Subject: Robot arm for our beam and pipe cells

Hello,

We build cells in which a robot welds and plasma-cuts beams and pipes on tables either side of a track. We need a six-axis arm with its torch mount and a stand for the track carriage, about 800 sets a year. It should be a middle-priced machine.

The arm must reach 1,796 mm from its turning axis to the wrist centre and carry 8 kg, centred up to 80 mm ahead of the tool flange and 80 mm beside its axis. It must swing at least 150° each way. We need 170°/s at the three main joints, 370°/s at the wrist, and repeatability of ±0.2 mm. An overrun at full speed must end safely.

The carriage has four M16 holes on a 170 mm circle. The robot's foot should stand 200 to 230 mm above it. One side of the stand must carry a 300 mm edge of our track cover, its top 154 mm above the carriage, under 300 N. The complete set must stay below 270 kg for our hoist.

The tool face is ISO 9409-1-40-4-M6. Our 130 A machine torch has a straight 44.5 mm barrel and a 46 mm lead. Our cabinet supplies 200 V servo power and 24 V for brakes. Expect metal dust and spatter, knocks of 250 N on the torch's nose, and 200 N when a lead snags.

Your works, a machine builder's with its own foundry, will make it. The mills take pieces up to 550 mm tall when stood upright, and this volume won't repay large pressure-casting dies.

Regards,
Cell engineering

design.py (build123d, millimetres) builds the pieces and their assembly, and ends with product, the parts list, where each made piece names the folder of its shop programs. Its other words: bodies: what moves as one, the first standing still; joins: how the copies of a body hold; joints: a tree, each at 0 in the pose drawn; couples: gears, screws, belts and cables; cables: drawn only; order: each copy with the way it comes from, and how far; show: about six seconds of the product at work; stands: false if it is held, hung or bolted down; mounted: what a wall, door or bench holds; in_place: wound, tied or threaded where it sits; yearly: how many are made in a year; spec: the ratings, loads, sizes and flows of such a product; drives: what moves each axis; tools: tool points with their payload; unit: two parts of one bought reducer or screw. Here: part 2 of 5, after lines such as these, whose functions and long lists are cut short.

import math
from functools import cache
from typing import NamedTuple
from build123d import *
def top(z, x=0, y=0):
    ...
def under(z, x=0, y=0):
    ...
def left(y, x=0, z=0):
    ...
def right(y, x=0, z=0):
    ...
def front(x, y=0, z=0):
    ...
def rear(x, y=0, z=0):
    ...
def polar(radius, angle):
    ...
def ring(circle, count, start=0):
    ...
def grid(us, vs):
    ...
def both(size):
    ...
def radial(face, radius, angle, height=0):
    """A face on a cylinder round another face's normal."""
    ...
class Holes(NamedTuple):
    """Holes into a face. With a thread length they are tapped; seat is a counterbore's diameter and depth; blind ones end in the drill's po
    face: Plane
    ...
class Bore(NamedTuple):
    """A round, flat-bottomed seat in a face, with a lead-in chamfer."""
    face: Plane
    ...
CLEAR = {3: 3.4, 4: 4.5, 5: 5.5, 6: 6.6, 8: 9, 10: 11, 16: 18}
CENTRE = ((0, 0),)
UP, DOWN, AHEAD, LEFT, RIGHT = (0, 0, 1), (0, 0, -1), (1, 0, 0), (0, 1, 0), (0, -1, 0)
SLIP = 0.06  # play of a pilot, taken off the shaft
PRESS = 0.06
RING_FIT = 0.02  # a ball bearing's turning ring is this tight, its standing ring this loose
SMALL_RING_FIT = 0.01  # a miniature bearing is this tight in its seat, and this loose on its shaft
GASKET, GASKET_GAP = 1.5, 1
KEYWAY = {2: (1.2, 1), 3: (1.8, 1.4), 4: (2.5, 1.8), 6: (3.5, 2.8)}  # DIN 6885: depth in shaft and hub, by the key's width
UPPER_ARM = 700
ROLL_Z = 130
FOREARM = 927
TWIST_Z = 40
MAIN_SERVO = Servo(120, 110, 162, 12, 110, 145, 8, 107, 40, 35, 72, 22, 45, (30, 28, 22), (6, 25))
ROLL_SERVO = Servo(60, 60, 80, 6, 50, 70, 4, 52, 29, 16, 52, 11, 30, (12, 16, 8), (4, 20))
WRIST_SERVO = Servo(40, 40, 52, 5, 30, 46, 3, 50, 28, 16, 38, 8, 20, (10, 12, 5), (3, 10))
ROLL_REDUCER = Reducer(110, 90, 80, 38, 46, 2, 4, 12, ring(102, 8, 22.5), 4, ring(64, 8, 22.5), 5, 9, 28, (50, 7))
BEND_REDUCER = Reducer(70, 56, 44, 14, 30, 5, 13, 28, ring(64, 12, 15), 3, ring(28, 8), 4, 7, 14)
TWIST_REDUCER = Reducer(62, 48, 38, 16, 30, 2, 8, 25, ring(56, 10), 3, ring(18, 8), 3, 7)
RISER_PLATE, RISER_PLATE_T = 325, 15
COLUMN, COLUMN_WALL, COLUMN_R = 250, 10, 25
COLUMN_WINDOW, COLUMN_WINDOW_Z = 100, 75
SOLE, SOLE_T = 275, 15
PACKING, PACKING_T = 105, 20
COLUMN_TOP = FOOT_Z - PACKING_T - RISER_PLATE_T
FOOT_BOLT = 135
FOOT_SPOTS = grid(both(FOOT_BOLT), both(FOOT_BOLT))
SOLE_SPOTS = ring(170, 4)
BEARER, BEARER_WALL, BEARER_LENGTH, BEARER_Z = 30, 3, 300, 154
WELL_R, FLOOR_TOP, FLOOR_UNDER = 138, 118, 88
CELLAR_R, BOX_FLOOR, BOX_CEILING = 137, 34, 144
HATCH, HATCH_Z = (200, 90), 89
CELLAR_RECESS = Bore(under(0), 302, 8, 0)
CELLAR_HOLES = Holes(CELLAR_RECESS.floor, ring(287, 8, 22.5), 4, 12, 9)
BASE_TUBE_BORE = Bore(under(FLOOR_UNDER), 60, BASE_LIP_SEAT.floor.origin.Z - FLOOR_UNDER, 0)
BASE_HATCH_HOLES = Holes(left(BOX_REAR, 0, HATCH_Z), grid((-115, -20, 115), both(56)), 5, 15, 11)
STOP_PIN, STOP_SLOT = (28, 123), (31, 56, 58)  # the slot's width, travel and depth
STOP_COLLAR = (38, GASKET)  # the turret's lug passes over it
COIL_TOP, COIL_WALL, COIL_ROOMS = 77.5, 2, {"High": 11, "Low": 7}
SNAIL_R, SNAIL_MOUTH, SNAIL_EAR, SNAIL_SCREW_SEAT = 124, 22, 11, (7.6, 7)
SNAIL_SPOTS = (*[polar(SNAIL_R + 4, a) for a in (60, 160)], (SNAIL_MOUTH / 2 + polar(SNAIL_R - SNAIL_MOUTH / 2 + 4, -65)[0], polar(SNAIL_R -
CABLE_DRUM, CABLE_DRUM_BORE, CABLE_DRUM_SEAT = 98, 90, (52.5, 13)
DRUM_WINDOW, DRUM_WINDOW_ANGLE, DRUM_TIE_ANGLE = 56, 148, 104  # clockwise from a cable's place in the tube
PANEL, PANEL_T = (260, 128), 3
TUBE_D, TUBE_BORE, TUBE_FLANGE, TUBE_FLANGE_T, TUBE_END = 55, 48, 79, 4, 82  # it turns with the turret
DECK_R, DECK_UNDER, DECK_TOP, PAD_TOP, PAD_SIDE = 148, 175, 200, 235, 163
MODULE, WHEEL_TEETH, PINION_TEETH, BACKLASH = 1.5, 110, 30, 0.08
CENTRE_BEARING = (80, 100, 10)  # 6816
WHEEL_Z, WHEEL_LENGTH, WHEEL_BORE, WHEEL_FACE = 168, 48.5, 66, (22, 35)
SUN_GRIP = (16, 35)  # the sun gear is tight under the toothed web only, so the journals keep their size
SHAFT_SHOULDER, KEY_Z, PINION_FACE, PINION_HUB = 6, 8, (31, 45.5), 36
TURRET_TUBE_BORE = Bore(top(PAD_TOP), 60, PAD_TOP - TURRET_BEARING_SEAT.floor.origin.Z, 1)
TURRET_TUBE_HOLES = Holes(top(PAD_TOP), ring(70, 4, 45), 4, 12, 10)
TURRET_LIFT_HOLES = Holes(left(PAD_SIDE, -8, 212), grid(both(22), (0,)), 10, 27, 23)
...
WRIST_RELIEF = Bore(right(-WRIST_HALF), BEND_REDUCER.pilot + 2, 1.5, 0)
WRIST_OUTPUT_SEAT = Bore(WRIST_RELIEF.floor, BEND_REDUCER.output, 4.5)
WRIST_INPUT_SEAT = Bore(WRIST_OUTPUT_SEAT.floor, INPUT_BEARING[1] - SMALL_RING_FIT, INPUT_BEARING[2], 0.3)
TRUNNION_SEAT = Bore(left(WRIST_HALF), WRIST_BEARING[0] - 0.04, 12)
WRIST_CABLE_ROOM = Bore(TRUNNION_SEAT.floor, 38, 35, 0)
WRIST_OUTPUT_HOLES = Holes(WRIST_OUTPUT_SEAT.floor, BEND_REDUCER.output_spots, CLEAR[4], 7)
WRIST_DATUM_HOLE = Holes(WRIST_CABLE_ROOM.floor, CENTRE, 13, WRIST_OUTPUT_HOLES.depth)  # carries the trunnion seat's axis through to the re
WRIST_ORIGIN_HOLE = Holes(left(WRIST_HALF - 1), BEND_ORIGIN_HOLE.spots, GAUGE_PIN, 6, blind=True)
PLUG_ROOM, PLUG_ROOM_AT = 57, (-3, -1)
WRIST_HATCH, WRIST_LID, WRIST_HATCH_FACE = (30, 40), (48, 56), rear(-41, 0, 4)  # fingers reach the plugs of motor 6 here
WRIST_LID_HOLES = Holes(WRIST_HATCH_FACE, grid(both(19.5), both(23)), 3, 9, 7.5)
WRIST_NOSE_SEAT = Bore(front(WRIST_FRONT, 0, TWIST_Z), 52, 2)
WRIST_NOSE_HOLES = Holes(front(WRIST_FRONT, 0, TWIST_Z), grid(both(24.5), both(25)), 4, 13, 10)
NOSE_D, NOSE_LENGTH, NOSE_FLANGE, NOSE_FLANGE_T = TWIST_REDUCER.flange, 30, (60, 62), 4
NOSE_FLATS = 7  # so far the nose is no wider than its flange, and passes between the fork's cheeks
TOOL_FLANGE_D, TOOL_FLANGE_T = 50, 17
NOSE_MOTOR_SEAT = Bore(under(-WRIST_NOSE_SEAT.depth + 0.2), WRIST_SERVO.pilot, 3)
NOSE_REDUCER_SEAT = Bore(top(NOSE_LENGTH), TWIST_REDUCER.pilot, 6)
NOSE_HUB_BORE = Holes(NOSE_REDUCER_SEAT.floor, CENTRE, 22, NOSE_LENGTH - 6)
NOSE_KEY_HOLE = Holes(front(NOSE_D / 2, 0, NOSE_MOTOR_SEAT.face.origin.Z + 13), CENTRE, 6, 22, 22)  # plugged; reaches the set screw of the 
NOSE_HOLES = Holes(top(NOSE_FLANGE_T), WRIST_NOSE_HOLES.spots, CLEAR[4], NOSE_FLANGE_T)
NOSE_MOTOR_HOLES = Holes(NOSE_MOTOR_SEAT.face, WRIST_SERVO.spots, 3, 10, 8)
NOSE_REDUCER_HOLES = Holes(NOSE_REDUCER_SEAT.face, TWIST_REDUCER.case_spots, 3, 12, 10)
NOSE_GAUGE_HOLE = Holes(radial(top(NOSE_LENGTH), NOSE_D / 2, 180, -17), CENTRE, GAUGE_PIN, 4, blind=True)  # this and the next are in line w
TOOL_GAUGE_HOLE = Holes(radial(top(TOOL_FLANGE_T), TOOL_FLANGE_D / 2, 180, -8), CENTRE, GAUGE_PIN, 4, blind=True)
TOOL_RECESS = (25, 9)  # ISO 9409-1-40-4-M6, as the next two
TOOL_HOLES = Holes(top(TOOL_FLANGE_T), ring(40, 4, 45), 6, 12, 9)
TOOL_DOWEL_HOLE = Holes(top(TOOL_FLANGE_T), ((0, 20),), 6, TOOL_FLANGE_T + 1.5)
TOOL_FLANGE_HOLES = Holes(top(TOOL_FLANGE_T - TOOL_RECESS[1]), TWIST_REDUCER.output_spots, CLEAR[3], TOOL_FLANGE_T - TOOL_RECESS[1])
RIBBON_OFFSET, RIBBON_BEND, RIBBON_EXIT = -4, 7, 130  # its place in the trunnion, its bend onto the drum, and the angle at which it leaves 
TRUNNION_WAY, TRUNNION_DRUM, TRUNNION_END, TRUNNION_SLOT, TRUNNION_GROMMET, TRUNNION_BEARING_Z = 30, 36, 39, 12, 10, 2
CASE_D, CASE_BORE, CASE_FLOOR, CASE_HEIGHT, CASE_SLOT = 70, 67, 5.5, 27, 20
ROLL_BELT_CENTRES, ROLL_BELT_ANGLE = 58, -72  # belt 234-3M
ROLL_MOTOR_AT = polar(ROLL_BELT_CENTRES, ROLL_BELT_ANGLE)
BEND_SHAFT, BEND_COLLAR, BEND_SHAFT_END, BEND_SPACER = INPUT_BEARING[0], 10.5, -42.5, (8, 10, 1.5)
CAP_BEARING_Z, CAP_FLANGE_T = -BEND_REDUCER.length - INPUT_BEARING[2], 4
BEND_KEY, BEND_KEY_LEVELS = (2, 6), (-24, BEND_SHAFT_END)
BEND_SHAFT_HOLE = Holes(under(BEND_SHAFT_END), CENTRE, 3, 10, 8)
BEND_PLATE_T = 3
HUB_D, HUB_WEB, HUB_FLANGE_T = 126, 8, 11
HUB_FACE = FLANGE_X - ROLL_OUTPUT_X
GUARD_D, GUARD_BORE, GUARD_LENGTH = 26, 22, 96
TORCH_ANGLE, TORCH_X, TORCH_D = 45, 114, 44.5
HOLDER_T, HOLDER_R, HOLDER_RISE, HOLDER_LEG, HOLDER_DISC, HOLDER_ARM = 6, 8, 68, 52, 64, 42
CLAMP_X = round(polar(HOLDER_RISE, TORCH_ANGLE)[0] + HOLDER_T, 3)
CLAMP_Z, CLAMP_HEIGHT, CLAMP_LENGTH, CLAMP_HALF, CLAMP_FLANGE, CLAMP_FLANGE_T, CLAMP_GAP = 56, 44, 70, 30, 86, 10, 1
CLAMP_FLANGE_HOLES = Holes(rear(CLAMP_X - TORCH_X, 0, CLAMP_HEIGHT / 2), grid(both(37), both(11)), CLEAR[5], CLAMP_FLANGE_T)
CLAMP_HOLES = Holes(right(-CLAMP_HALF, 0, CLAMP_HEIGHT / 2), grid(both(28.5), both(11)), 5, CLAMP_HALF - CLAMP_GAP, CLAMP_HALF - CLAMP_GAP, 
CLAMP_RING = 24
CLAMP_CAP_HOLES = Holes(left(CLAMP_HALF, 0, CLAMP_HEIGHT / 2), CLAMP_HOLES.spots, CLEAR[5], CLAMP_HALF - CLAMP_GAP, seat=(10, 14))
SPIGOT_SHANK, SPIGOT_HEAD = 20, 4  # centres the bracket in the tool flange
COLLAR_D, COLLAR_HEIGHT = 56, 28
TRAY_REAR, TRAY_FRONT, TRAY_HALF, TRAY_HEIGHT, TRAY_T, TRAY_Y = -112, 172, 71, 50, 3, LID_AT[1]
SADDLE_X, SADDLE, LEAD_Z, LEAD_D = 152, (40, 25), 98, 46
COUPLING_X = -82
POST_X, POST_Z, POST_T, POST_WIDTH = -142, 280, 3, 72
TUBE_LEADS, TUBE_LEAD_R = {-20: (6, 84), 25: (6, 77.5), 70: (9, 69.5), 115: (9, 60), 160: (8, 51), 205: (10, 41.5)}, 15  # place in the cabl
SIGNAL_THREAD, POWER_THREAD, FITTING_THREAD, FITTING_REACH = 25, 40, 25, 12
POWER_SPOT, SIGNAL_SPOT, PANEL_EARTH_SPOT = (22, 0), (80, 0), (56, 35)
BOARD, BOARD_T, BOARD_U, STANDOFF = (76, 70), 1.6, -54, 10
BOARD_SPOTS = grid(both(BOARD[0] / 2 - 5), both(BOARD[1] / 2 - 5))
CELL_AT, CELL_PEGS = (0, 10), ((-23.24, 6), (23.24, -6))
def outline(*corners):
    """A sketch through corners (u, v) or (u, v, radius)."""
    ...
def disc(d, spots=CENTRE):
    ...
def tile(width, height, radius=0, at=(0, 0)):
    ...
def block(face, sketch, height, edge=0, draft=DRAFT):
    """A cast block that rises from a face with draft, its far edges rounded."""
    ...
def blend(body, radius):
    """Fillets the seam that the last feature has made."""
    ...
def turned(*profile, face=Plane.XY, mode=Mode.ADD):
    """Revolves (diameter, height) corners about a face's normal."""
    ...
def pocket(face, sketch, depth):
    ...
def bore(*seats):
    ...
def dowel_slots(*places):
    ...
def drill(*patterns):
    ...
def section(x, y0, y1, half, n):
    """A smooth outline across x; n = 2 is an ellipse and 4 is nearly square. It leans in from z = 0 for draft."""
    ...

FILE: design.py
def arm_level(y_shoulder, y_elbow, inset):
    """The upper arm's bowed outline, drawn in by inset, on a plane that leans out toward the elbow."""
    with BuildSketch() as sketch:
        with BuildLine():
            low = CenterArc((0, 0), SHOULDER_HUB_R - inset, 184, 178)
            high = CenterArc((0, UPPER_ARM), ELBOW_HUB_R - inset, -14, 190)
            Spline(low @ 1, *[(x - inset, z) for x, z in ARM_FRONT], high @ 0, tangents=(low % 1, high % 0))
            Spline(high @ 1, *[(x + inset, z) for x, z in ARM_REAR], low @ 0, tangents=(high % 1, low % 0))
        make_face()
    return Plane((0, y_shoulder, 0), (1, 0, 0), (0, -UPPER_ARM, y_elbow - y_shoulder)) * sketch.face()


@cache
def upper_arm_body():
    with BuildPart() as body:
        loft([arm_level(*level) for level in ARM_LEVELS], ruled=True)
        for seat, d in ((ARM_SHOULDER_SEAT, 172), (ARM_ELBOW_SEAT, 154)):
            add(block(left(ARM_PARTING + 1, 0, seat.face.origin.Z), disc(d), seat.face.origin.Y - ARM_PARTING - 1))
        add(block(right(-140, 0, UPPER_ARM), disc(ARM_ELBOW_DISH.d + 26), -140 - ARM_ELBOW_DISH.face.origin.Y, 0, 3))
        for x, z in STUDS:
            add(block(left(ARM_PARTING, x, z), disc(STUD_D), STUD_Y - ARM_PARTING, 2))
            blend(body, 3)
            add(block(right(ARM_PARTING, x, z), disc(STUD_D), 14, 4, 20))
        for hole, d in ((ARM_STOP_SEAT, 48), (ARM_SLING_HOLE, 38), (ARM_BOSS_HOLE, 20), *[(hole, 20) for hole in ARM_ORIGIN_HOLES]):
            x, y, z = hole.face.origin
            add(block(left(ARM_PARTING + 1, x, z), disc(d), y - ARM_PARTING - 1))
        for x, z, y in EDGE_BOSSES:
            add(block(left(ARM_PARTING, x, z), disc(18), y - ARM_PARTING, 3))
        for height in (34, -6):  # pad on the hub's front
            add(block(left(ARM_PARTING), tile(24, 42, 4, (SHOULDER_HUB_R - 3, 27)), height, 2))
        add(block(ARM_BOND_HOLE.face.offset(-14), tile(32, 48, 8, (4, -12)), 14, 2, 5))
        for x, z in CLIP_SPOTS:
            add(block(right(-110, x, z), disc(32), -110 - ARM_CLIP_HOLES.face.origin.Y, 0, 3))
            blend(body, 4)
    return body.part


@cache
def upper_arm_room():
    """The hollow between the hubs; its core stands on the three round holes."""
    def across(z, x0, x1):
        inner, outer = (a + (b - a) * z / UPPER_ARM for a, b, _ in (ARM_LEVELS[0], ARM_LEVELS[-1]))
        return top(z, (x0 + x1) / 2, (inner + outer) / 2) * tile(x1 - x0 - 2 * ARM_WALL, inner - outer - 2 * ARM_WALL, 10)

    with BuildPart() as room:
        loft([across(z, back[0] + 2, x - 2) for (x, z), back in zip(ARM_FRONT, ARM_REAR[::-1])])
        for hole, d, depth in ((ARM_STOP_SEAT, 46, 46), (ARM_SLING_HOLE, 38, 45), (ARM_BOSS_HOLE, 24, 24), (ARM_ORIGIN_HOLES[0], 24, 26), (ARM_ORIGIN_HOLES[1], 24, 75)):
            add(block(hole.face, disc(d), -depth, 5), mode=Mode.SUBTRACT)
        extrude(right(ARM_PARTING) * disc(CORE_HOLE_D, CORE_HOLES), -40)
    return room.part


ARM_SEATS = (ARM_SHOULDER_SEAT, ARM_ELBOW_SEAT, ARM_SHOULDER_DISH, ARM_ELBOW_DISH)


def grease_cups():
    return [block(seat.floor.offset(8), disc(GREASE_CUP[0]), -8 - GREASE_CUP[1], 2, 10) for seat in ARM_SEATS]


def make_upper_arm():
    with BuildPart() as arm:
        add(upper_arm_body())
        add([upper_arm_room(), *grease_cups()], mode=Mode.SUBTRACT)
        bore(*ARM_SEATS, *ARM_SEAL_SEATS, ARM_STOP_SEAT)
        drill(ARM_SHOULDER_HOLES, ARM_ELBOW_HOLES, *ARM_ORIGIN_HOLES, *ARM_GREASE_HOLES)
        drill(ARM_STOP_HOLE, ARM_SLING_HOLE, ARM_BOSS_HOLE, ARM_CLIP_HOLES, ARM_BOND_HOLE, ARM_BOND_CLIP_HOLE, ARM_TOOLING_HOLES)
        dowel_slots(*ARM_DOWEL_PLACES)
    return arm.part


def ridged_box(x, half, z0, z1, below, above):
    """A rounded box across x, ridged on y = 0 for draft."""
    fall = half * math.tan(math.radians(1.5))
    return front(x) * outline((0, z0), (half, z0 + fall, below), (half, z1 - fall, above), (0, z1), (-half, z1 - fall, above), (-half, z0 + fall, below))


def under_roof(x, below):
    return ROOF_Z + x * math.tan(math.radians(ROOF_SLOPE)) - below


def lid_plan(extra=0):
    with BuildSketch() as plan:
        add(tile(LID[0] + extra, LID[1] + extra, 10, LID_AT))
        add(tile(LID_WINGS[0], LID_WINGS[1], 4, (LID_SIDE_SPOTS[2][0], LID_AT[1])))
    return plan.sketch


@cache
def elbow_body():
    case = outline((0, -84), (ELBOW_FRONT - 2, 0, 32), (ELBOW_FRONT - 2, 90, 14), (52, 90, 30), (0, 50))
    back = outline((ELBOW_REAR + 4, 10, 40), (-60, -60), (100, 20), (100, under_roof(100, 10)), (ELBOW_REAR, under_roof(ELBOW_REAR, 10), 16))
    with BuildPart() as body:
        for way in (1, -1):
            half = block(right(0), back, way * ELBOW_HALF, 0, 1.5)
            add(half.fillet(10, [e for e in half.faces().sort_by(Axis.Y)[-(way < 0)].edges() if e.center().X < 15]))
        loft([ridged_box(96, ELBOW_HALF - 0.5, 50, under_roof(96, 10.5), 10, 11), ridged_box(135, ELBOW_HALF - 0.5, 50, 196, 10, 24),
              ridged_box(ELBOW_FRONT - 6, ELBOW_HALF - 0.5, 50, 193, 10, 54)])
        turned((0, -70), (116, -70), (130, -22), (130, 0), (0, 0), face=ROLL_RECESS.face)
        blend(body, 4)
        add(block(right(0), case, -CASE_LEFT, 11) + block(right(0), case, -CASE_RIGHT, 8))
        add(block(left(0), disc(2 * ELBOW_DRUM_R), ELBOW_DRUM_LEFT) + block(right(0), disc(2 * ELBOW_DRUM_R), -ELBOW_DRUM_RIGHT))
        blend(body, 2)
        add(block(right(HORN_FOOT), outline(*[(*c, 2) for c in HORN_REAR], (148, 102, 6), *[(*c, 2) for c in HORN_UNDER], (HORN_UNDER[1][0], 122, 20), (162, HORN_REAR[0][1], 10)), HORN_HEIGHT, 2))
        for hole, d in ((ELBOW_GLAND_HOLE, 42), (ELBOW_ORIGIN_HOLE, 22)):
            add(block(hole.face.offset(hole.face.origin.Y - HORN_FOOT), disc(d), HORN_FOOT - hole.face.origin.Y))
        add(block(left(0), tile(14, 16, 3, (128, -186)), 57, 2))  # step ahead of the front lug
        add(block(left(50, 103, 146), disc(24), 15, 2, 3))
        extrude(LID_SEAT * lid_plan(2), -14)
        for spot in LUG_SPOTS:
            extrude(ROOF * tile(*LUG, 3, spot), -34)
    return body.part


@cache
def elbow_room():
    """The room for motors 3 and 4"""
    half = ELBOW_HALF - ELBOW_WALL
    wall_x = ROLL_WALL_X
    with BuildPart() as room:
        extrude(right(0) * outline((ELBOW_REAR + 14, 14, 30), (-30, -72, 40), (wall_x, -5, 12), (wall_x, 178, 8), (110, under_roof(110, 23), 8), (ELBOW_REAR + 11, under_roof(ELBOW_REAR + 11, 23), 10)), half, both=True)
        fillet(room.faces().filter_by(Axis.Y).edges(), 7)
        add(block(left(-half - 1), disc(2 * ELBOW_DRUM_R - 4), half - 21, 3), mode=Mode.SUBTRACT)
        add(block(left(-half - 1), disc(152), half + ELBOW_WEB_Y + 1, 4), mode=Mode.SUBTRACT)
        add(block(left(-half - 1), disc(104), half + ELBOW_MOTOR_Y + 1), mode=Mode.SUBTRACT)
        extrude(left(20) * disc(ELBOW_MOUTH), ELBOW_DRUM_LEFT - 20)
        extrude(LID_SEAT * tile(*LID_OPENING, 6, LID_OPENING_AT), -24)
        turned((0, 0), (112, 0), (122, 10), (122, 40), (0, 40), face=ROLL_PILOT.floor, mode=Mode.SUBTRACT)  # bulkhead of the roll reducer
        ribs = pierced(tile(2 * half + 2, 40, 0, (0, 16)), disc(57), tile(42, 100))
        extrude(ROLL_RIB_HOLES.face * ribs, 6 - ROLL_RIB_HOLES.depth, mode=Mode.SUBTRACT)
        extrude(ROLL_RIB_HOLES.face * disc(13, ROLL_PLATE_SPOTS), -ROLL_RIB_HOLES.depth, mode=Mode.SUBTRACT)
    return room.part


def make_elbow_housing():
    with BuildPart() as housing:
        add(elbow_body())
        add(elbow_room(), mode=Mode.SUBTRACT)
        bore(ELBOW_RECESS, ELBOW_PILOT, ELBOW_MOTOR_SEAT, ELBOW_SHAFT_BORE, ROLL_BEARING_SEAT, ROLL_RECESS, ROLL_PILOT)
        drill(ELBOW_REDUCER_HOLES, ELBOW_MOTOR_HOLES, ELBOW_COVER_HOLES, ROLL_REDUCER_HOLES, ROLL_RIB_HOLES, LID_HOLES, LUG_HOLES)
        drill(ELBOW_GLAND_HOLE, ELBOW_GREASE_HOLE, SOCKET_BLOCK_HOLES, ELBOW_BRACKET_HOLES, *HORN_HOLES, ELBOW_ORIGIN_HOLE, ELBOW_GAUGE_HOLE, ELBOW_REAR_HOLE)
    return housing.part


def hood(inset):
    """Round over the motor, square at the rear over its plugs."""
    r = HOOD_R - inset
    return outline((r, -r + 4, r - 4.5), (r, r - 4, r - 4.5), (-r, r - 4, 19 - inset), (-r, -r + 4, 34 - inset))


@cache
def motor_cover_body():
    with BuildPart() as body:
        add(block(top(0), disc(2 * MOTOR_COVER_R), MOTOR_COVER_FLANGE, 1.5, 3))
        add(block(top(0), hood(0), MOTOR_COVER_HEIGHT, 8, HOOD_TAPER))
        blend(body, 2)
        add(block(top(0), hood(COVER_WALL), MOTOR_COVER_HEIGHT - COVER_WALL, 4, HOOD_TAPER), mode=Mode.SUBTRACT)
    return body.part


MOTOR_COVER_HOLES = Holes(top(MOTOR_COVER_FLANGE + 1), ELBOW_COVER_HOLES.spots, CLEAR[4], MOTOR_COVER_FLANGE + 1, seat=(8, 2))


def make_motor_cover():
    with BuildPart() as cover:
        add(motor_cover_body())
        drill(MOTOR_COVER_HOLES)
    return cover.part

def cheek(inset=0, back=FORK_REAR):
    """The outline of the fork's cheeks and of their covers."""
    r, tail = FORK_R - inset, FORK_REAR_HALF - inset + (FORK_R - FORK_REAR_HALF) * (back - FORK_REAR) / (FORK_KNEE - FORK_REAR)
    with BuildSketch() as sketch:
        side = [(back + inset, tail, 11), (FORK_KNEE, r, 60), (FORK_WAIST, FORK_WAIST_HALF - inset, 80), (FOREARM + polar(r, 104)[0], polar(r, 104)[1])]
        add(outline(*side, *[(x, -z, *radius) for x, z, *radius in side[::-1]]))
        with Locations((FOREARM, 0)):
            Circle(r)
    return sketch.sketch


@cache
def forearm_outside():
    with BuildPart() as body:
        loft([section(*row) for row in FOREARM_ROWS])
        turned((0, 0), (2 * FLANGE_R, 0), (2 * FLANGE_R, FLANGE_T - 4), (2 * FLANGE_R - 12, FLANGE_T + 2), (0, FLANGE_T + 2), face=front(FLANGE_X))
        extrude(right(0) * cheek(), FORK_HALF, both=True)
        blend(body, 2)
    return body.part


def forearm_body():
    return forearm_outside().split(JOINT_PILOT.face, Keep.BOTTOM)


def fork_body():
    return forearm_outside().split(JOINT_PILOT.face, Keep.TOP)


@cache
def forearm_room():
    with BuildPart() as room:
        loft([section(*row) for row in FOREARM_ROOM])
    return room.part


@cache
def fork_room():
    with BuildPart() as room:
        loft([section(*row) for row in FORK_ROOM])
        extrude(left(0, FORK_WINDOW_X) * tile(*FORK_WINDOW, 8), FORK_FLOOR)
        extrude(right(0, MOTOR_WINDOW_X) * tile(*MOTOR_WINDOW, 6), BELT_FLOOR)
    return room.part


def fork_slot(gap=FORK_GAP):
    return tile(2 * FORK_DEPTH, 2 * gap, 10.5, (FOREARM, 0))


def fork_well(stock=0):
    return cheek(FORK_RIM + stock, FORK_REAR + 8)


def bolt_pocket_face(angle):
    return Plane(Rot(angle, 0, 0) * Pos(FLANGE_X + FLANGE_T, 0, BOLT_POCKET_FLOOR))


def make_forearm():
    with BuildPart() as forearm:
        add(forearm_body())
        add(forearm_room(), mode=Mode.SUBTRACT)
        for angle in (45, 135, 225, 315):
            extrude(bolt_pocket_face(angle) * tile(150, BOLT_POCKET, 5.5, (75, 0)), 20, mode=Mode.SUBTRACT)
        bore(FOREARM_PILOT, JOINT_PILOT, JOINT_BACK_FACE)
        drill(FOREARM_FLANGE_HOLES, FOREARM_DOWEL_HOLE, FOREARM_GAUGE_HOLE, JOINT_HOLES, JOINT_DOWEL_HOLE)
    return forearm.part


def make_wrist_fork():
    spigot = JOINT_PILOT.d - SLIP
    with BuildPart() as fork:
        add(fork_body())
        turned(*broken((0, 0), (spigot, 0), (spigot, JOINT_SPIGOT, 0.5), (0, JOINT_SPIGOT)), face=FORK_JOINT_HOLES.face)
        add(fork_room(), mode=Mode.SUBTRACT)
        extrude(fork_slot(), FORK_R + 1, both=True, mode=Mode.SUBTRACT)
        for holes, floor in zip(FORK_COVER_HOLES, (FORK_FLOOR, BELT_FLOOR)):
            pocket(holes.face, fork_well(), FORK_HALF - floor)
        bore(BEND_RECESS, BEND_PILOT, FORK_BEARING_SEAT)
        drill(FORK_JOINT_HOLES, FORK_DOWEL_HOLE, FORK_GLAND_HOLE, BEND_ORIGIN_HOLE, BEND_REDUCER_HOLES, FORK_CASE_HOLES, FORK_BLOCK_HOLES, BEND_PLATE_HOLES, *FORK_COVER_HOLES)
    return fork.part


@cache
def side_cover_body():
    with BuildPart() as body:
        add(block(top(0, -FOREARM), cheek(), SIDE_COVER_RIM, 2.5, 3))
        add(block(top(0, -FOREARM), cheek(5), SIDE_COVER_HEIGHT, 6, 12))
        blend(body, 2.5)
        add(block(top(0, -FOREARM), cheek(FORK_RIM), SIDE_COVER_HEIGHT - COVER_WALL, 3, 10), mode=Mode.SUBTRACT)
    return body.part


SIDE_COVER_HOLES = Holes(top(SIDE_COVER_HEIGHT, -FOREARM), SIDE_COVER_SPOTS, CLEAR[4], SIDE_COVER_HEIGHT, seat=(8, SIDE_COVER_HEIGHT - 4))


def make_side_cover():
    with BuildPart() as cover:
        add(side_cover_body())
        drill(SIDE_COVER_HOLES)
    return cover.part


@cache
def wrist_body():
    crown, r = TWIST_Z + WRIST_HALF + 1, WRIST_HUB_R
    side = outline((WRIST_FRONT - 1.5, TWIST_Z - WRIST_HALF - 3), (WRIST_FRONT - 1.5, crown), (WRIST_REAR, crown, 10), (WRIST_REAR - 2, 30, 30), (-r - 8, -r, 34), (r - 14, -r, 30), (50, TWIST_Z - WRIST_HALF - 3, 14))
    with BuildPart() as body:
        for way in (1, -1):
            half = block(right(0), side, way * (WRIST_HALF - 1))
            add(half.fillet(4, [e for e in half.faces().sort_by(Axis.Y)[-(way < 0)].edges() if e.center().X < WRIST_FRONT - 4]))
            add(block(right(0), disc(54), way * WRIST_HALF))
        extrude(WRIST_NOSE_HOLES.face * tile(NOSE_FLANGE[0] - 3, NOSE_FLANGE[1] - 2, 4), -4)
        (x, _, z), (width, height) = WRIST_HATCH_FACE.origin, WRIST_LID
        extrude(ridged_box(x, width / 2, z - height / 2 - 0.7, z + height / 2 + 0.7, 4, 4), 20, AHEAD)
    return body.part


@cache
def wrist_room():
    """The room for motor 6 with a channel for its plugs, and under it the room for their leads with a hatch"""
    with BuildPart() as room:
        extrude(WRIST_NOSE_HOLES.face * tile(WRIST_ROOM, WRIST_ROOM, 8), WRIST_REAR + 4.5 - WRIST_FRONT)
        extrude(WRIST_NOSE_HOLES.face * tile(18, 20, 3, (0, -15.5)), WRIST_REAR + 8 - WRIST_FRONT)
        extrude(right(0) * disc(PLUG_ROOM, [PLUG_ROOM_AT]), WRIST_HATCH[0] / 2, both=True)
        extrude(WRIST_HATCH_FACE * tile(*WRIST_HATCH, 4), -30)
    return room.part


def make_wrist_body():
    with BuildPart() as wrist:
        add(wrist_body())
        add(wrist_room(), mode=Mode.SUBTRACT)
        bore(WRIST_NOSE_SEAT, WRIST_RELIEF, WRIST_OUTPUT_SEAT, WRIST_INPUT_SEAT, TRUNNION_SEAT, WRIST_CABLE_ROOM)
        drill(WRIST_OUTPUT_HOLES, WRIST_DATUM_HOLE, WRIST_ORIGIN_HOLE, WRIST_NOSE_HOLES, WRIST_LID_HOLES)
    return wrist.part


# ---------------------------------------------------------------- turned pieces: profiles are (diameter, height)

def broken(*corners):
    """A profile in which a third number at a corner is its chamfer."""
    profile = []
    for before, (d, z, *size), after in zip(corners[-1:] + corners[:-1], corners, corners[1:] + corners[:1]):
        for other in (before, after) if size else ():
            share = size[0] / math.hypot((other[0] - d) / 2, other[1] - z)
            profile.append((d + (other[0] - d) * share, z + (other[1] - z) * share))
        profile += [(d, z)] * (not size)
    return profile


TUBE_LENGTH, TUBE_PILOT = PAD_TOP - TUBE_END, TURRET_TUBE_BORE.d - SLIP
TUBE_GROOVE = (56.8, 8, 2.65)  # for an O-ring 56 x 2: diameter, height, width
TUBE_PROFILE = broken((TUBE_BORE, -TUBE_FLANGE_T, 2), (TUBE_FLANGE, -TUBE_FLANGE_T, 0.5), (TUBE_FLANGE, 0), (TUBE_PILOT, 0), (TUBE_PILOT, 16, 1), (TUBE_D, 16),
                      (TUBE_D, TUBE_LENGTH - CABLE_DRUM_SEAT[1], 0.5), (CABLE_DRUM_SEAT[0] + PRESS, TUBE_LENGTH - CABLE_DRUM_SEAT[1]), (CABLE_DRUM_SEAT[0] + PRESS, TUBE_LENGTH, 0.5), (TUBE_BORE, TUBE_LENGTH, 1))
TUBE_HOLES = Holes(under(-TUBE_FLANGE_T), TURRET_TUBE_HOLES.spots, CLEAR[4], TUBE_FLANGE_T)


def make_cable_tube():
    with BuildPart() as tube:
        turned(*TUBE_PROFILE)
        d, z, width = TUBE_GROOVE
        turned((d, z), (TUBE_FLANGE, z), (TUBE_FLANGE, z + width), (d, z + width), mode=Mode.SUBTRACT)
        drill(TUBE_HOLES)
    return tube.part


def coil_room(angle):
    """The height of the room in which a cable winds: it can't climb over itself."""
    return min(room for room in COIL_ROOMS.values() if room > TUBE_LEADS[angle][0])


def coil_tray_z(angle):
    return COIL_TOP - sum(COIL_WALL + coil_room(other) for other in TUBE_LEADS if other < angle)


def coil_level(angle):
    return coil_tray_z(angle) - COIL_WALL - coil_room(angle) / 2


DRUM_FOOT, DRUM_HEAD = CELLAR_RECESS.depth + 1, TUBE_END + CABLE_DRUM_SEAT[1]
CABLE_DRUM_PROFILE = broken((CABLE_DRUM_BORE, DRUM_FOOT, 0.5), (CABLE_DRUM, DRUM_FOOT, 1), (CABLE_DRUM, FLOOR_UNDER - 2, 1), (BASE_TUBE_BORE.d - 2, FLOOR_UNDER - 2),
                            (BASE_TUBE_BORE.d - 2, DRUM_HEAD, 0.5), (CABLE_DRUM_SEAT[0], DRUM_HEAD, 0.3), (CABLE_DRUM_SEAT[0], TUBE_END), (CABLE_DRUM_BORE, TUBE_END))
DRUM_TIE_HOLES = [Holes(radial(top(0), CABLE_DRUM / 2, angle - DRUM_TIE_ANGLE, coil_level(angle) + 2), grid((0,), both(2.5)), 3, 5) for angle in TUBE_LEADS]


def drum_window(angle):
    """Its face and its outline."""
    room = coil_room(angle)
    return radial(top(0), CABLE_DRUM / 2, angle - DRUM_WINDOW_ANGLE, coil_level(angle)), slots(room, DRUM_WINDOW - room, CENTRE)


def make_cable_drum():
    with BuildPart() as drum:
        turned(*CABLE_DRUM_PROFILE)
        for angle in TUBE_LEADS:
            pocket(*drum_window(angle), DRUM_WINDOW / 4)
        drill(*DRUM_TIE_HOLES)
    return drum.part


STOP_PIN_PROFILE = broken((0, 0), (STOP_PIN[0], 0, 1), (*STOP_PIN, 1), (0, STOP_PIN[1]))
STOP_PIN_HOLE = Holes(under(0), CENTRE, 8, 20, 14)


def make_stop_pin():
    with BuildPart() as pin:
        turned(*STOP_PIN_PROFILE)
        drill(STOP_PIN_HOLE)
    return pin.part


def tooth_gaps(teeth):
    """The gaps of a 20 degree involute spur gear, with a tooth on +x."""
    pitch, angle = MODULE * teeth / 2, math.radians(20)
    root, base, tip = pitch - 1.25 * MODULE, pitch * math.cos(angle), pitch + 1.1 * MODULE

    def flank(r, side):
        a = math.acos(min(base / r, 1))
        return polar(r, side * math.degrees((math.pi * MODULE / 2 + BACKLASH) / 2 / pitch + math.tan(a) - a - math.tan(angle) + angle))

    with BuildSketch() as gap:
        with BuildLine():
            low = max(root, base)
            for side in (1, -1):
                ThreePointArc(flank(low, side), flank((low + tip) / 2, side), flank(tip, side))
                if low > root:
                    Line(flank(root, side), flank(low, side))
            Line(flank(root, 1), flank(root, -1))
            Line(flank(tip, 1), flank(tip, -1))
        make_face()
    return Sketch([Rot(0, 0, 360 * (k + 0.5) / teeth) * gap.face() for k in range(teeth)])


def wheel_profile(spare=0):
    """Spare is grinding stock on the journals and the seat of the sun gear."""
    journal, width, outside, (z0, z1) = CENTRE_BEARING[0] + RING_FIT + spare, CENTRE_BEARING[2], MODULE * (WHEEL_TEETH + 2), WHEEL_FACE
    return broken((WHEEL_BORE - spare, SUN_GRIP[0] + 1), (WHEEL_BORE + 0.4, SUN_GRIP[0]), (WHEEL_BORE + 0.4, 0, 0.3), (journal, 0, 1), (journal, width), (85, width), (85, z0, 1), (outside, z0), (outside, z1), (85, z1, 1), (85, WHEEL_LENGTH - width),
                  (journal, WHEEL_LENGTH - width), (journal, WHEEL_LENGTH, 1), (WHEEL_BORE - spare, WHEEL_LENGTH, 1))


def make_centre_gear():
    with BuildPart() as gear:
        turned(*wheel_profile())
        extrude(tooth_gaps(WHEEL_TEETH), WHEEL_LENGTH, dir=(0, 0, 1), mode=Mode.SUBTRACT)
    return gear.part


def pinion_profile(spare=0):
    hole, outside, (z0, z1) = MAIN_SERVO.shaft - spare, MODULE * (PINION_TEETH + 2), PINION_FACE
    return broken((hole, SHAFT_SHOULDER, 0.5), (PINION_HUB, SHAFT_SHOULDER, 1), (PINION_HUB, z0, 1), (outside, z0), (outside, z1), (hole, z1, 0.5))


def keyway(shaft, width):
    """In a hub, on +x."""
    reach = shaft / 2 + KEYWAY[width][1]
    return tile(reach, width, 0, (reach / 2, 0))


def make_pinion():
    with BuildPart() as pinion:
        turned(*pinion_profile())
        extrude(tooth_gaps(PINION_TEETH), PINION_FACE[1], dir=(0, 0, 1), mode=Mode.SUBTRACT)
        extrude(keyway(MAIN_SERVO.shaft, MAIN_SERVO.key[0]), PINION_FACE[1], mode=Mode.SUBTRACT)
    return pinion.part


HUB_SHOULDER, HUB_JOURNAL = ELBOW_FRONT - ROLL_OUTPUT_X, ROLL_BEARING[0] + RING_FIT
HUB_SPIGOT = FOREARM_PILOT.d - SLIP, HUB_FACE + FOREARM_PILOT.depth - 0.5
HUB_PROFILE = broken((GUARD_D, 0), (ROLL_REDUCER.output, 0), (ROLL_REDUCER.output, -1.5, 0.3), (HUB_JOURNAL - 1, -1.5, 1), (HUB_JOURNAL - 1, HUB_SHOULDER - ROLL_BEARING[2] - 2), (HUB_JOURNAL, HUB_SHOULDER - ROLL_BEARING[2]),
                     (HUB_JOURNAL, HUB_SHOULDER), (97, HUB_SHOULDER), (97, HUB_FACE - HUB_FLANGE_T), (HUB_D, HUB_FACE - HUB_FLANGE_T, 0.5), (HUB_D, HUB_FACE, 0.5),
                     (HUB_SPIGOT[0], HUB_FACE), (*HUB_SPIGOT, 0.5), (76, HUB_SPIGOT[1], 0.5), (76, HUB_WEB), (GUARD_D, HUB_WEB, 0.5))
HUB_REDUCER_HOLES = Holes(top(HUB_WEB), ROLL_REDUCER.output_spots, CLEAR[5], HUB_WEB)
HUB_FOREARM_HOLES = Holes(top(HUB_FACE), FOREARM_SPOTS, 6, HUB_FLANGE_T, HUB_FLANGE_T)
HUB_DOWEL_HOLE = Holes(top(HUB_FACE), FOREARM_DOWEL_HOLE.spots, FOREARM_DOWEL_HOLE.d, HUB_FLANGE_T)


def make_roll_hub():
    with BuildPart() as hub:
        turned(*HUB_PROFILE)
        drill(HUB_REDUCER_HOLES, HUB_FOREARM_HOLES, HUB_DOWEL_HOLE)
    return hub.part


GUARD_PROFILE = broken((GUARD_BORE, -GUARD_LENGTH, 0.5), (GUARD_D - 0.5, -GUARD_LENGTH, 0.5), (GUARD_D - 0.5, -HUB_WEB - 1), (GUARD_D + PRESS, -HUB_WEB), (GUARD_D + PRESS, 0), (31, 0), (31, 3, 0.5), (GUARD_BORE, 3, 1))


def make_guard_tube():
    with BuildPart() as tube:
        turned(*GUARD_PROFILE)
    return tube.part


STOP_SCREW_SEAT = 18
STOP_PROFILE = broken((CLEAR[10], 0.5 - ARM_STOP_SEAT.depth), (ARM_STOP_SEAT.d - SLIP, 0.5 - ARM_STOP_SEAT.depth, 0.5), (ARM_STOP_SEAT.d - SLIP, 0), (SHOULDER_STOP[0], 0, 0.5), (*SHOULDER_STOP, 1.5),
                      (18, SHOULDER_STOP[1], 0.5), (18, STOP_SCREW_SEAT), (CLEAR[10], STOP_SCREW_SEAT))


def make_shoulder_stop():
    with BuildPart() as stop:
        turned(*STOP_PROFILE)
    return stop.part


SPIGOT_PROFILE = broken((10, -SPIGOT_HEAD), (TOOL_RECESS[0] - RING_FIT, -SPIGOT_HEAD, 0.5), (TOOL_RECESS[0] - RING_FIT, 0), (SPIGOT_SHANK + 2 * RING_FIT, 0), (SPIGOT_SHANK + 2 * RING_FIT, HOLDER_T, 0.5), (10, HOLDER_T))


def make_centring_spigot():
    with BuildPart() as spigot:
        turned(*SPIGOT_PROFILE)
    return spigot.part


TRUNNION_SHOULDER, TRUNNION_D = TRUNNION_BEARING_Z + WRIST_BEARING[2], WRIST_BEARING[0] + RING_FIT  # the bearing floats in the fork; the reducer locates the wrist
TRUNNION_PROFILE = broken((TRUNNION_WAY, -TRUNNION_SEAT.depth, 1), (TRUNNION_D, -TRUNNION_SEAT.depth, 0.5), (TRUNNION_D, TRUNNION_SHOULDER), (43, TRUNNION_SHOULDER), (43, TRUNNION_SHOULDER + 1.5, 0.3),
                          (TRUNNION_DRUM, TRUNNION_SHOULDER + 1.5), (TRUNNION_DRUM, TRUNNION_END, 0.5), (TRUNNION_WAY, TRUNNION_END, 1))
TRUNNION_SLOT_DEPTH = WRIST_HALF + TRUNNION_END - FORK_FLOOR - CASE_FLOOR


def trunnion_slot():
    return tile(16, TRUNNION_SLOT, 4.5, (TRUNNION_DRUM / 2 - 2, 0))


def make_trunnion():
    with BuildPart() as trunnion:
        turned(*TRUNNION_PROFILE)
        pocket(top(TRUNNION_END), trunnion_slot(), TRUNNION_SLOT_DEPTH)
    return trunnion.part


CASE_PROFILE = broken((47, -1.5), (FORK_BEARING_SEAT.d - 0.2, -1.5, 0.3), (FORK_BEARING_SEAT.d - 0.2, 0), (CASE_D, 0, 0.3), (CASE_D, CASE_HEIGHT, 0.3), (CASE_BORE, CASE_HEIGHT, 0.5), (CASE_BORE, CASE_FLOOR),
                      (TRUNNION_DRUM + 1, CASE_FLOOR), (TRUNNION_DRUM + 1, 0, 0.3), (47, 0))
CASE_HOLES = Holes(top(CASE_FLOOR), FORK_CASE_HOLES.spots, CLEAR[3], CASE_FLOOR, seat=(6, 3.2))


def case_slot():
    return Rot(0, 0, RIBBON_EXIT + 14) * tile(18, CASE_SLOT, 5.5, (CASE_BORE / 2, 0))


def make_coil_case():
    with BuildPart() as case:
        turned(*CASE_PROFILE)
        pocket(top(CASE_HEIGHT), case_slot(), CASE_HEIGHT - CASE_FLOOR)
        drill(CASE_HOLES)
    return case.part


CAP_FACE, CAP_END, CAP_FLOOR, CAP_SEAT = -BEND_REDUCER.flange_to, CAP_BEARING_Z - 1, -BEND_REDUCER.length - 0.2, INPUT_BEARING[1] - SMALL_RING_FIT
CAP_PROFILE = broken((13, CAP_END), (BEND_REDUCER.pilot + 2, CAP_END, 0.5), (BEND_REDUCER.pilot + 2, CAP_FACE - CAP_FLANGE_T), (BEND_REDUCER.flange, CAP_FACE - CAP_FLANGE_T), (BEND_REDUCER.flange, CAP_FACE, 0.3),
                     (BEND_REDUCER.pilot, CAP_FACE, 0.3), (BEND_REDUCER.pilot, CAP_FLOOR), (CAP_SEAT, CAP_FLOOR, 0.3), (CAP_SEAT, CAP_BEARING_Z), (13, CAP_BEARING_Z))
CAP_HOLES = Holes(top(CAP_FACE), BEND_REDUCER.case_spots, CLEAR[3], CAP_FLANGE_T)


def make_input_cap():
    with BuildPart() as cap:
        turned(*CAP_PROFILE)
        drill(CAP_HOLES)
    return cap.part


def bend_shaft_profile():
    d, hub, nose = BEND_SHAFT - SMALL_RING_FIT, wave_insides(BEND_REDUCER)[0] - 0.1, INPUT_BEARING[2]
    return broken((0, BEND_SHAFT_END), (d, BEND_SHAFT_END, 0.3), (d, hub), (BEND_COLLAR, hub), (BEND_COLLAR, -0.3, 0.3), (d, -0.3), (d, nose, 0.5), (0, nose))


BEND_KEYWAY_FACE = front(BEND_SHAFT / 2)


def bend_keyway(z):
    return slots(*BEND_KEY, [(0, z + BEND_KEY[1] / 2)], 90)


def make_bend_shaft():
    with BuildPart() as shaft:
        turned(*bend_shaft_profile())
        for z in BEND_KEY_LEVELS:
            pocket(BEND_KEYWAY_FACE, bend_keyway(z), KEYWAY[BEND_KEY[0]][0])
        drill(BEND_SHAFT_HOLE)
    return shaft.part


TOOL_FLANGE_PROFILE = broken((8, 0), (TWIST_REDUCER.output, 0), (TWIST_REDUCER.output, -1.5, 0.3), (TOOL_FLANGE_D, -1.5, 0.5), (TOOL_FLANGE_D, TOOL_FLANGE_T, 0.5),
                             (TOOL_RECESS[0], TOOL_FLANGE_T, 0.5), (TOOL_RECESS[0], TOOL_FLANGE_HOLES.depth), (8, TOOL_FLANGE_HOLES.depth))


def make_tool_flange():
    with BuildPart() as flange:
        turned(*TOOL_FLANGE_PROFILE)
        drill(TOOL_HOLES, TOOL_DOWEL_HOLE, TOOL_FLANGE_HOLES, TOOL_GAUGE_HOLE)
    return flange.part


COLLAR_PROFILE = broken((TORCH_D + 0.2, 0, 0.5), (COLLAR_D, 0, 1), (COLLAR_D, COLLAR_HEIGHT, 1), (TORCH_D + 0.2, COLLAR_HEIGHT, 0.5))
COLLAR_HOLES = [Holes(radial(top(0), COLLAR_D / 2, a, COLLAR_HEIGHT / 2), CENTRE, 5, 7, 7) for a in (55, -50)]


def make_torch_collar():
    with BuildPart() as collar:
        turned(*COLLAR_PROFILE)
        drill(*COLLAR_HOLES)
    return collar.part


# ---------------------------------------------------------------- milled pieces

def nose_plan():
    with BuildSketch() as plan:
        RectangleRounded(*NOSE_FLANGE, 4)
        Circle(NOSE_D / 2)
    return plan.sketch


def make_wrist_nose():
    with BuildPart() as nose:
        extrude(nose_plan(), NOSE_FLANGE_T)
        extrude(disc(NOSE_D), NOSE_LENGTH)
        for u in both(NOSE_D / 2):
            extrude(tile(NOSE_D - NOSE_FLANGE[0], NOSE_D, 0, (u, 0)), NOSE_FLATS, mode=Mode.SUBTRACT)
        extrude(disc(WRIST_NOSE_SEAT.d - SLIP), NOSE_MOTOR_SEAT.face.origin.Z)
        bore(NOSE_MOTOR_SEAT, NOSE_REDUCER_SEAT)
        drill(NOSE_HUB_BORE, NOSE_KEY_HOLE, NOSE_HOLES, NOSE_MOTOR_HOLES, NOSE_REDUCER_HOLES, NOSE_GAUGE_HOLE)
    return nose.part


def clamp_plan():
    back, end = CLAMP_X - TORCH_X, CLAMP_LENGTH / 2
    face = back + CLAMP_FLANGE_T
    with BuildSketch() as plan:
        add(outline((back, -CLAMP_FLANGE / 2, 2), (face, -CLAMP_FLANGE / 2, 2), (face, -CLAMP_HALF), (end, -CLAMP_HALF, 3), (end, -CLAMP_GAP), (face, -CLAMP_GAP, 8.5), (face, CLAMP_FLANGE / 2, 2), (back, CLAMP_FLANGE / 2, 2)))
        Circle(TORCH_D / 2, mode=Mode.SUBTRACT)
    return plan.sketch


def ring_plan(plan, back=0):
    with BuildSketch() as kept:
        Circle(CLAMP_LENGTH / 2 + 1)
        if back:
            Rectangle(back, 2 * CLAMP_FLANGE, align=(Align.MAX, Align.CENTER))
        add(plan, mode=Mode.INTERSECT)
    return kept.sketch


def make_torch_clamp():
    with BuildPart() as clamp:
        extrude(clamp_plan(), CLAMP_HEIGHT - CLAMP_RING)
        extrude(ring_plan(clamp_plan(), TORCH_X), CLAMP_HEIGHT)
        drill(CLAMP_FLANGE_HOLES, CLAMP_HOLES)
    return clamp.part


def clamp_cap_plan():
    end = CLAMP_LENGTH / 2
    with BuildSketch() as plan:
        add(outline((-end, CLAMP_GAP), (end, CLAMP_GAP), (end, CLAMP_HALF, 1), (-end, CLAMP_HALF, 1)))
        Circle(TORCH_D / 2, mode=Mode.SUBTRACT)
    return plan.sketch


def make_clamp_cap():
    with BuildPart() as cap:
        extrude(clamp_cap_plan(), CLAMP_HEIGHT - CLAMP_RING)
        extrude(ring_plan(clamp_cap_plan()), CLAMP_HEIGHT)
        drill(CLAMP_CAP_HOLES)
    return cap.part


SADDLE_HOLES = Holes(right(0, 0, SADDLE[1] / 2), grid(both(11), (0,)), 6, 22, 17)
SADDLE_TIE_HOLE = Holes(front(SADDLE[0] / 2, LEAD_Z - TRAY_T - LEAD_D / 2 - 12, SADDLE[1] / 2), CENTRE, 8, SADDLE[0])


def saddle_plan():
    height, half = LEAD_Z - TRAY_T, SADDLE[0] / 2
    with BuildSketch() as plan:
        add(outline((-half, 0), (half, 0), (half, height - 16), (-half, height - 16)))
        with Locations((0, height)):
            Circle(LEAD_D / 2 + 1, mode=Mode.SUBTRACT)
    return plan.sketch


def make_lead_saddle():
    with BuildPart() as saddle:
        extrude(saddle_plan(), SADDLE[1])
        drill(SADDLE_HOLES, SADDLE_TIE_HOLE)
    return saddle.part

# ---------------------------------------------------------------- moulded pieces

def snail(inset=0):
    """Two half circles that leave a mouth on -x."""
    with BuildSketch() as plan:
        with BuildLine():
            wide = CenterArc((0, 0), SNAIL_R - inset, 0, 180)
            narrow = CenterArc((SNAIL_MOUTH / 2, 0), SNAIL_R - SNAIL_MOUTH / 2 - inset, 180, 180)
            Line(wide @ 1, narrow @ 0)
        make_face()
    return plan.sketch


@cache
def coil_tray(room):
    with BuildSketch() as plan:
        add(snail())
        for spot in map(Vector, SNAIL_SPOTS):
            add(slots(SNAIL_EAR, 10, [spot - spot.normalized() * 5], math.degrees(math.atan2(spot.Y, spot.X))))
    with BuildPart() as tray:
        extrude(plan.sketch, COIL_WALL + room, taper=0.6)
        extrude(top(COIL_WALL) * snail(COIL_WALL), room, taper=-0.6, mode=Mode.SUBTRACT)
        fillet(tray.edges().filter_by_position(Axis.Z, COIL_WALL - 0.01, COIL_WALL + 0.01).sort_by(SortBy.LENGTH)[-2:], 0.8)
        extrude(disc(CABLE_DRUM + 3), COIL_WALL, taper=-1, mode=Mode.SUBTRACT)
        for spot in SNAIL_SPOTS:
            (seat, depth), z = SNAIL_SCREW_SEAT, COIL_WALL + room
            turned((0, 0), (CLEAR[4], 0), (CLEAR[4] + 0.2, z - depth), (seat, z - depth), (seat + 0.2, z), (0, z), face=top(0, *spot), mode=Mode.SUBTRACT)
    return tray.part


def make_high_coil_tray():
    return coil_tray(COIL_ROOMS["High"])


def make_low_coil_tray():
    return coil_tray(COIL_ROOMS["Low"])


# ---------------------------------------------------------------- sheet, plate and sections

def pierced(blank, *openings):
    with BuildSketch() as flat:
        add(blank)
        for opening in openings:
            add(opening, mode=Mode.SUBTRACT)
    return flat.sketch


def slots(width, travel, spots, angle=0):
    with BuildSketch() as sketch:
        with Locations(*spots):
            SlotCenterToCenter(travel, width, angle)
    return sketch.sketch


def sole_flat():
    return pierced(tile(SOLE, SOLE, 35), disc(CLEAR[16], SOLE_SPOTS))


def make_riser_sole():
    with BuildPart() as sole:
        extrude(sole_flat(), SOLE_T)
    return sole.part


def riser_top_flat():
    return pierced(tile(RISER_PLATE, RISER_PLATE, 4), disc(160))


RISER_TOP_HOLES = Holes(top(RISER_PLATE_T), FOOT_SPOTS, CLEAR[16], RISER_PLATE_T)


def make_riser_top():
    with BuildPart() as plate:
        extrude(riser_top_flat(), RISER_PLATE_T)
        drill(RISER_TOP_HOLES)
    return plate.part


COLUMN_WINDOWS = [Bore(Plane((x, y, COLUMN_WINDOW_Z - SOLE_T), (-y, x, 0), (x, y, 0)), COLUMN_WINDOW, COLUMN_WALL, 0) for x, y in ring(COLUMN, 4)]


def make_riser_column():
    with BuildPart() as column:
        extrude(pierced(tile(COLUMN, COLUMN, COLUMN_R), tile(COLUMN - 2 * COLUMN_WALL, COLUMN - 2 * COLUMN_WALL, COLUMN_R - COLUMN_WALL)), COLUMN_TOP - SOLE_T)
        bore(*COLUMN_WINDOWS)
    return column.part


def angle_section():
    return outline((0, 0), (BEARER, 0), (BEARER, BEARER_WALL), (BEARER_WALL, BEARER_WALL), (BEARER_WALL, BEARER), (0, BEARER))


def make_cover_bearer():
    with BuildPart() as bearer:
        extrude(angle_section(), BEARER_LENGTH)
    return bearer.part


BEARER_POST_LENGTH = BEARER_Z - BEARER_WALL - SOLE_T


def make_bearer_post():
    with BuildPart() as post:
        extrude(angle_section(), BEARER_POST_LENGTH)
    return post.part


PACKING_AT = (RISER_PLATE - PACKING) / 2
PACKING_HOLE = Holes(top(PACKING_T), ((FOOT_BOLT - PACKING_AT, FOOT_BOLT - PACKING_AT),), CLEAR[16], PACKING_T)


def make_packing():
    with BuildPart() as packing:
        extrude(tile(PACKING, PACKING), PACKING_T)
        drill(PACKING_HOLE)
    return packing.part


def cellar_lid_flat():
    return pierced(disc(CELLAR_RECESS.d - 2), disc(CLEAR[4], CELLAR_HOLES.spots))


def make_cellar_lid():
    with BuildPart() as lid:
        extrude(cellar_lid_flat(), LID_T)
    return lid.part


PANEL_STANDOFF_HOLES = Holes(top(PANEL_T, BOARD_U), BOARD_SPOTS, 4.2, PANEL_T)


def panel_flat():
    return pierced(tile(*PANEL, 8), disc(CLEAR[5], [*BASE_HATCH_HOLES.spots, PANEL_EARTH_SPOT]), disc(POWER_THREAD + 0.5, [POWER_SPOT]), disc(SIGNAL_THREAD + 0.5, [SIGNAL_SPOT]))


def make_connector_panel():
    with BuildPart() as panel:
        extrude(panel_flat(), PANEL_T)
        drill(PANEL_STANDOFF_HOLES)
    return panel.part


def make_battery_board():
    with BuildPart() as board:
        extrude(pierced(tile(*BOARD), disc(3.2, BOARD_SPOTS), Pos(CELL_AT) * disc(2.64, CELL_PEGS)), BOARD_T)
    return board.part


def lift_plate_flat():
    """In the plane of its pad, with v pointing down."""
    return outline((42, 14, 4), (44, -68, 30), (-12, -172, 20), (-76, -172, 26), (-48, 14, 4))


LIFT_PLATE_HOLES = [Holes(top(LIFT_PLATE_T, 0, v), TURRET_LIFT_HOLES.spots, CLEAR[d], LIFT_PLATE_T) for v, d in ((0, 10), (-54, 8))]
LIFT_EYE_HOLE = Holes(top(LIFT_PLATE_T), ((-42, -142),), 10, LIFT_PLATE_T, LIFT_PLATE_T)


def make_lifting_plate():
    with BuildPart() as plate:
        extrude(lift_plate_flat(), LIFT_PLATE_T)
        drill(LIFT_EYE_HOLE, *LIFT_PLATE_HOLES)
    return plate.part


def lid_flat():
    return pierced(lid_plan(), disc(CLEAR[4], LID_HOLES.spots))


def make_elbow_lid():
    with BuildPart() as lid:
        extrude(lid_flat(), LID_T)
    return lid.part


def wrist_lid_flat():
    return pierced(tile(*WRIST_LID, 4), disc(CLEAR[3], WRIST_LID_HOLES.spots))


def make_wrist_lid():
    with BuildPart() as lid:
        extrude(wrist_lid_flat(), LID_T)
    return lid.part


def gasket(*flat):
    with BuildPart() as part:
        extrude(pierced(*flat), GASKET)
    return part.part


def make_cellar_gasket():
    return gasket(cellar_lid_flat(), disc(2 * CELLAR_R))


def make_panel_gasket():
    return gasket(tile(*PANEL, 8), tile(HATCH[0] + 16, HATCH[1] + 8, 10), disc(CLEAR[5], BASE_HATCH_HOLES.spots))


def make_elbow_gasket():
    return gasket(lid_flat(), tile(*LID_OPENING, 6, LID_OPENING_AT))


def make_motor_gasket():
    return gasket(disc(2 * MOTOR_COVER_R - 1), disc(ELBOW_MOUTH + 4), disc(CLEAR[4], ELBOW_COVER_HOLES.spots))


def make_side_gasket():
    return gasket(cheek(), fork_well(), disc(CLEAR[4], SIDE_COVER_SPOTS))


def make_wrist_gasket():
    return gasket(wrist_lid_flat(), tile(*WRIST_HATCH, 4))


def make_stop_collar():
    with BuildPart() as collar:
        extrude(pierced(slots(STOP_COLLAR[0], STOP_SLOT[1], CENTRE), disc(STOP_PIN[0] - 0.6)), STOP_COLLAR[1])
    return collar.part


BRACKET_WALL, BRACKET_Z = ELBOW_WALL - ELBOW_HALF, ROLL_Z - ROLL_CLAMP[2] / 2 - CLAMP_BRACKET[2]
BRACKET_CLAMP_HOLES = Holes(top(CLAMP_BRACKET[2]), grid((0,), both(13)), 4, *[CLAMP_BRACKET[2]] * 2)
BRACKET_WALL_HOLES = Holes(right(BRACKET_WALL, 0, ELBOW_BRACKET_HOLES.face.origin.Z - BRACKET_Z), ELBOW_BRACKET_HOLES.spots, 4, *[CLAMP_BRACKET[2]] * 2)


def make_clamp_bracket():
    (width, height, t), y, toe = CLAMP_BRACKET, BRACKET_WALL, ROLL_CLAMP[1] / 2
    with BuildPart() as bracket:
        extrude(front(0) * outline((y, 0, 2 * t), (toe, 0), (toe, t), (y + t, t, t), (y + t, height), (y, height)), width / 2, both=True)
        drill(BRACKET_CLAMP_HOLES, BRACKET_WALL_HOLES)
    return bracket.part


OUTRIGGER_SCREW_HOLES = Holes(top(OUTRIGGER[2]), OUTRIGGER_HOLES.spots, CLEAR[8], OUTRIGGER[2])
OUTRIGGER_CLIP_HOLE = Holes(top(OUTRIGGER[2], OUTRIGGER[0] - 16), CENTRE, 8, OUTRIGGER[2], OUTRIGGER[2])


def make_outrigger():
    with BuildPart() as bar:
        extrude(tile(*OUTRIGGER[:2], 0, (OUTRIGGER[0] / 2, 0)), OUTRIGGER[2])
        drill(OUTRIGGER_SCREW_HOLES, OUTRIGGER_CLIP_HOLE)
    return bar.part


def roll_plate_flat():
    u, v = ROLL_MOTOR_AT
    blank = outline((u - 30, v - 30, 4), (u + 30, v - 30, 4), (u + 30, 36, 12), (-40, 36, 12), (-40, 4, 10), (u - 30, v + 24, 10))
    return pierced(blank, disc(ROLL_SERVO.pilot + 0.4, [ROLL_MOTOR_AT]), disc(GUARD_D + 8), slots(CLEAR[5], 4, ROLL_PLATE_SPOTS, ROLL_BELT_ANGLE))


ROLL_PLATE_HOLES = Holes(top(ROLL_PLATE_T, *ROLL_MOTOR_AT), ROLL_SERVO.spots, 4, ROLL_PLATE_T, ROLL_PLATE_T)


def make_roll_motor_plate():
    with BuildPart() as plate:
        extrude(roll_plate_flat(), ROLL_PLATE_T)
        drill(ROLL_PLATE_HOLES)
    return plate.part


def bend_plate_flat():
    return pierced(tile(80, 46, 6), disc(WRIST_SERVO.pilot + 0.4), slots(CLEAR[5], 3, BEND_PLATE_HOLES.spots))


BEND_MOTOR_HOLES = Holes(top(BEND_PLATE_T), WRIST_SERVO.spots, 3, BEND_PLATE_T, BEND_PLATE_T)


def make_bend_motor_plate():
    with BuildPart() as plate:
        extrude(bend_plate_flat(), BEND_PLATE_T)
        drill(BEND_MOTOR_HOLES)
    return plate.part


POST_BACK, POST_EYE = POST_X - TURRET_BRACKET_HOLES.face.origin.X, POST_Z - TURRET_BRACKET_HOLES.face.origin.Z
POST_TOE, POST_HEIGHT = 12, POST_EYE + 24


def make_harness_post():
    x = POST_BACK
    with BuildPart() as post:
        extrude(Plane.XZ * outline((x, 0, 2 * POST_T), (POST_TOE, 0), (POST_TOE, POST_T), (x + POST_T, POST_T, POST_T), (x + POST_T, POST_HEIGHT), (x, POST_HEIGHT)), POST_WIDTH / 2, both=True)
        drill(Holes(top(POST_T), TURRET_BRACKET_HOLES.spots, CLEAR[6], POST_T), Holes(rear(x, 0, POST_EYE), CENTRE, FITTING_THREAD + 0.5, POST_T))
    return post.part


TRAY_SIDES = {side: ((TRAY_FRONT, 14, 6), (TRAY_FRONT + nose, 30, 6), (TRAY_FRONT + nose, TRAY_HEIGHT, 2), (TRAY_REAR + 28, TRAY_HEIGHT, 6), (TRAY_REAR, 22, 6)) for side, nose in ((1, 26), (-1, 7))}
TRAY_HOLES = (Holes(top(TRAY_T), LUG_SPOTS, CLEAR[6], TRAY_T), Holes(top(TRAY_T, SADDLE_X), [(v, u) for u, v in SADDLE_HOLES.spots], CLEAR[6], TRAY_T),
              Holes(top(TRAY_T, COUPLING_X), grid((0,), both(34)), CLEAR[5], TRAY_T))


def make_lead_tray():
    w, t = TRAY_HALF, TRAY_T
    with BuildPart() as tray:
        extrude(front(TRAY_REAR, TRAY_Y) * outline((-w, 0, 2 * t), (w, 0, 2 * t), (w, TRAY_HEIGHT), (w - t, TRAY_HEIGHT), (w - t, t, t), (t - w, t, t), (t - w, TRAY_HEIGHT), (-w, TRAY_HEIGHT)), 400)
        for side, corners in TRAY_SIDES.items():
            pocket(right(TRAY_Y), pierced(tile(800, 200), outline((TRAY_REAR, 0), (TRAY_FRONT, 0), *corners)), side * w)
        drill(*TRAY_HOLES)
    return tray.part
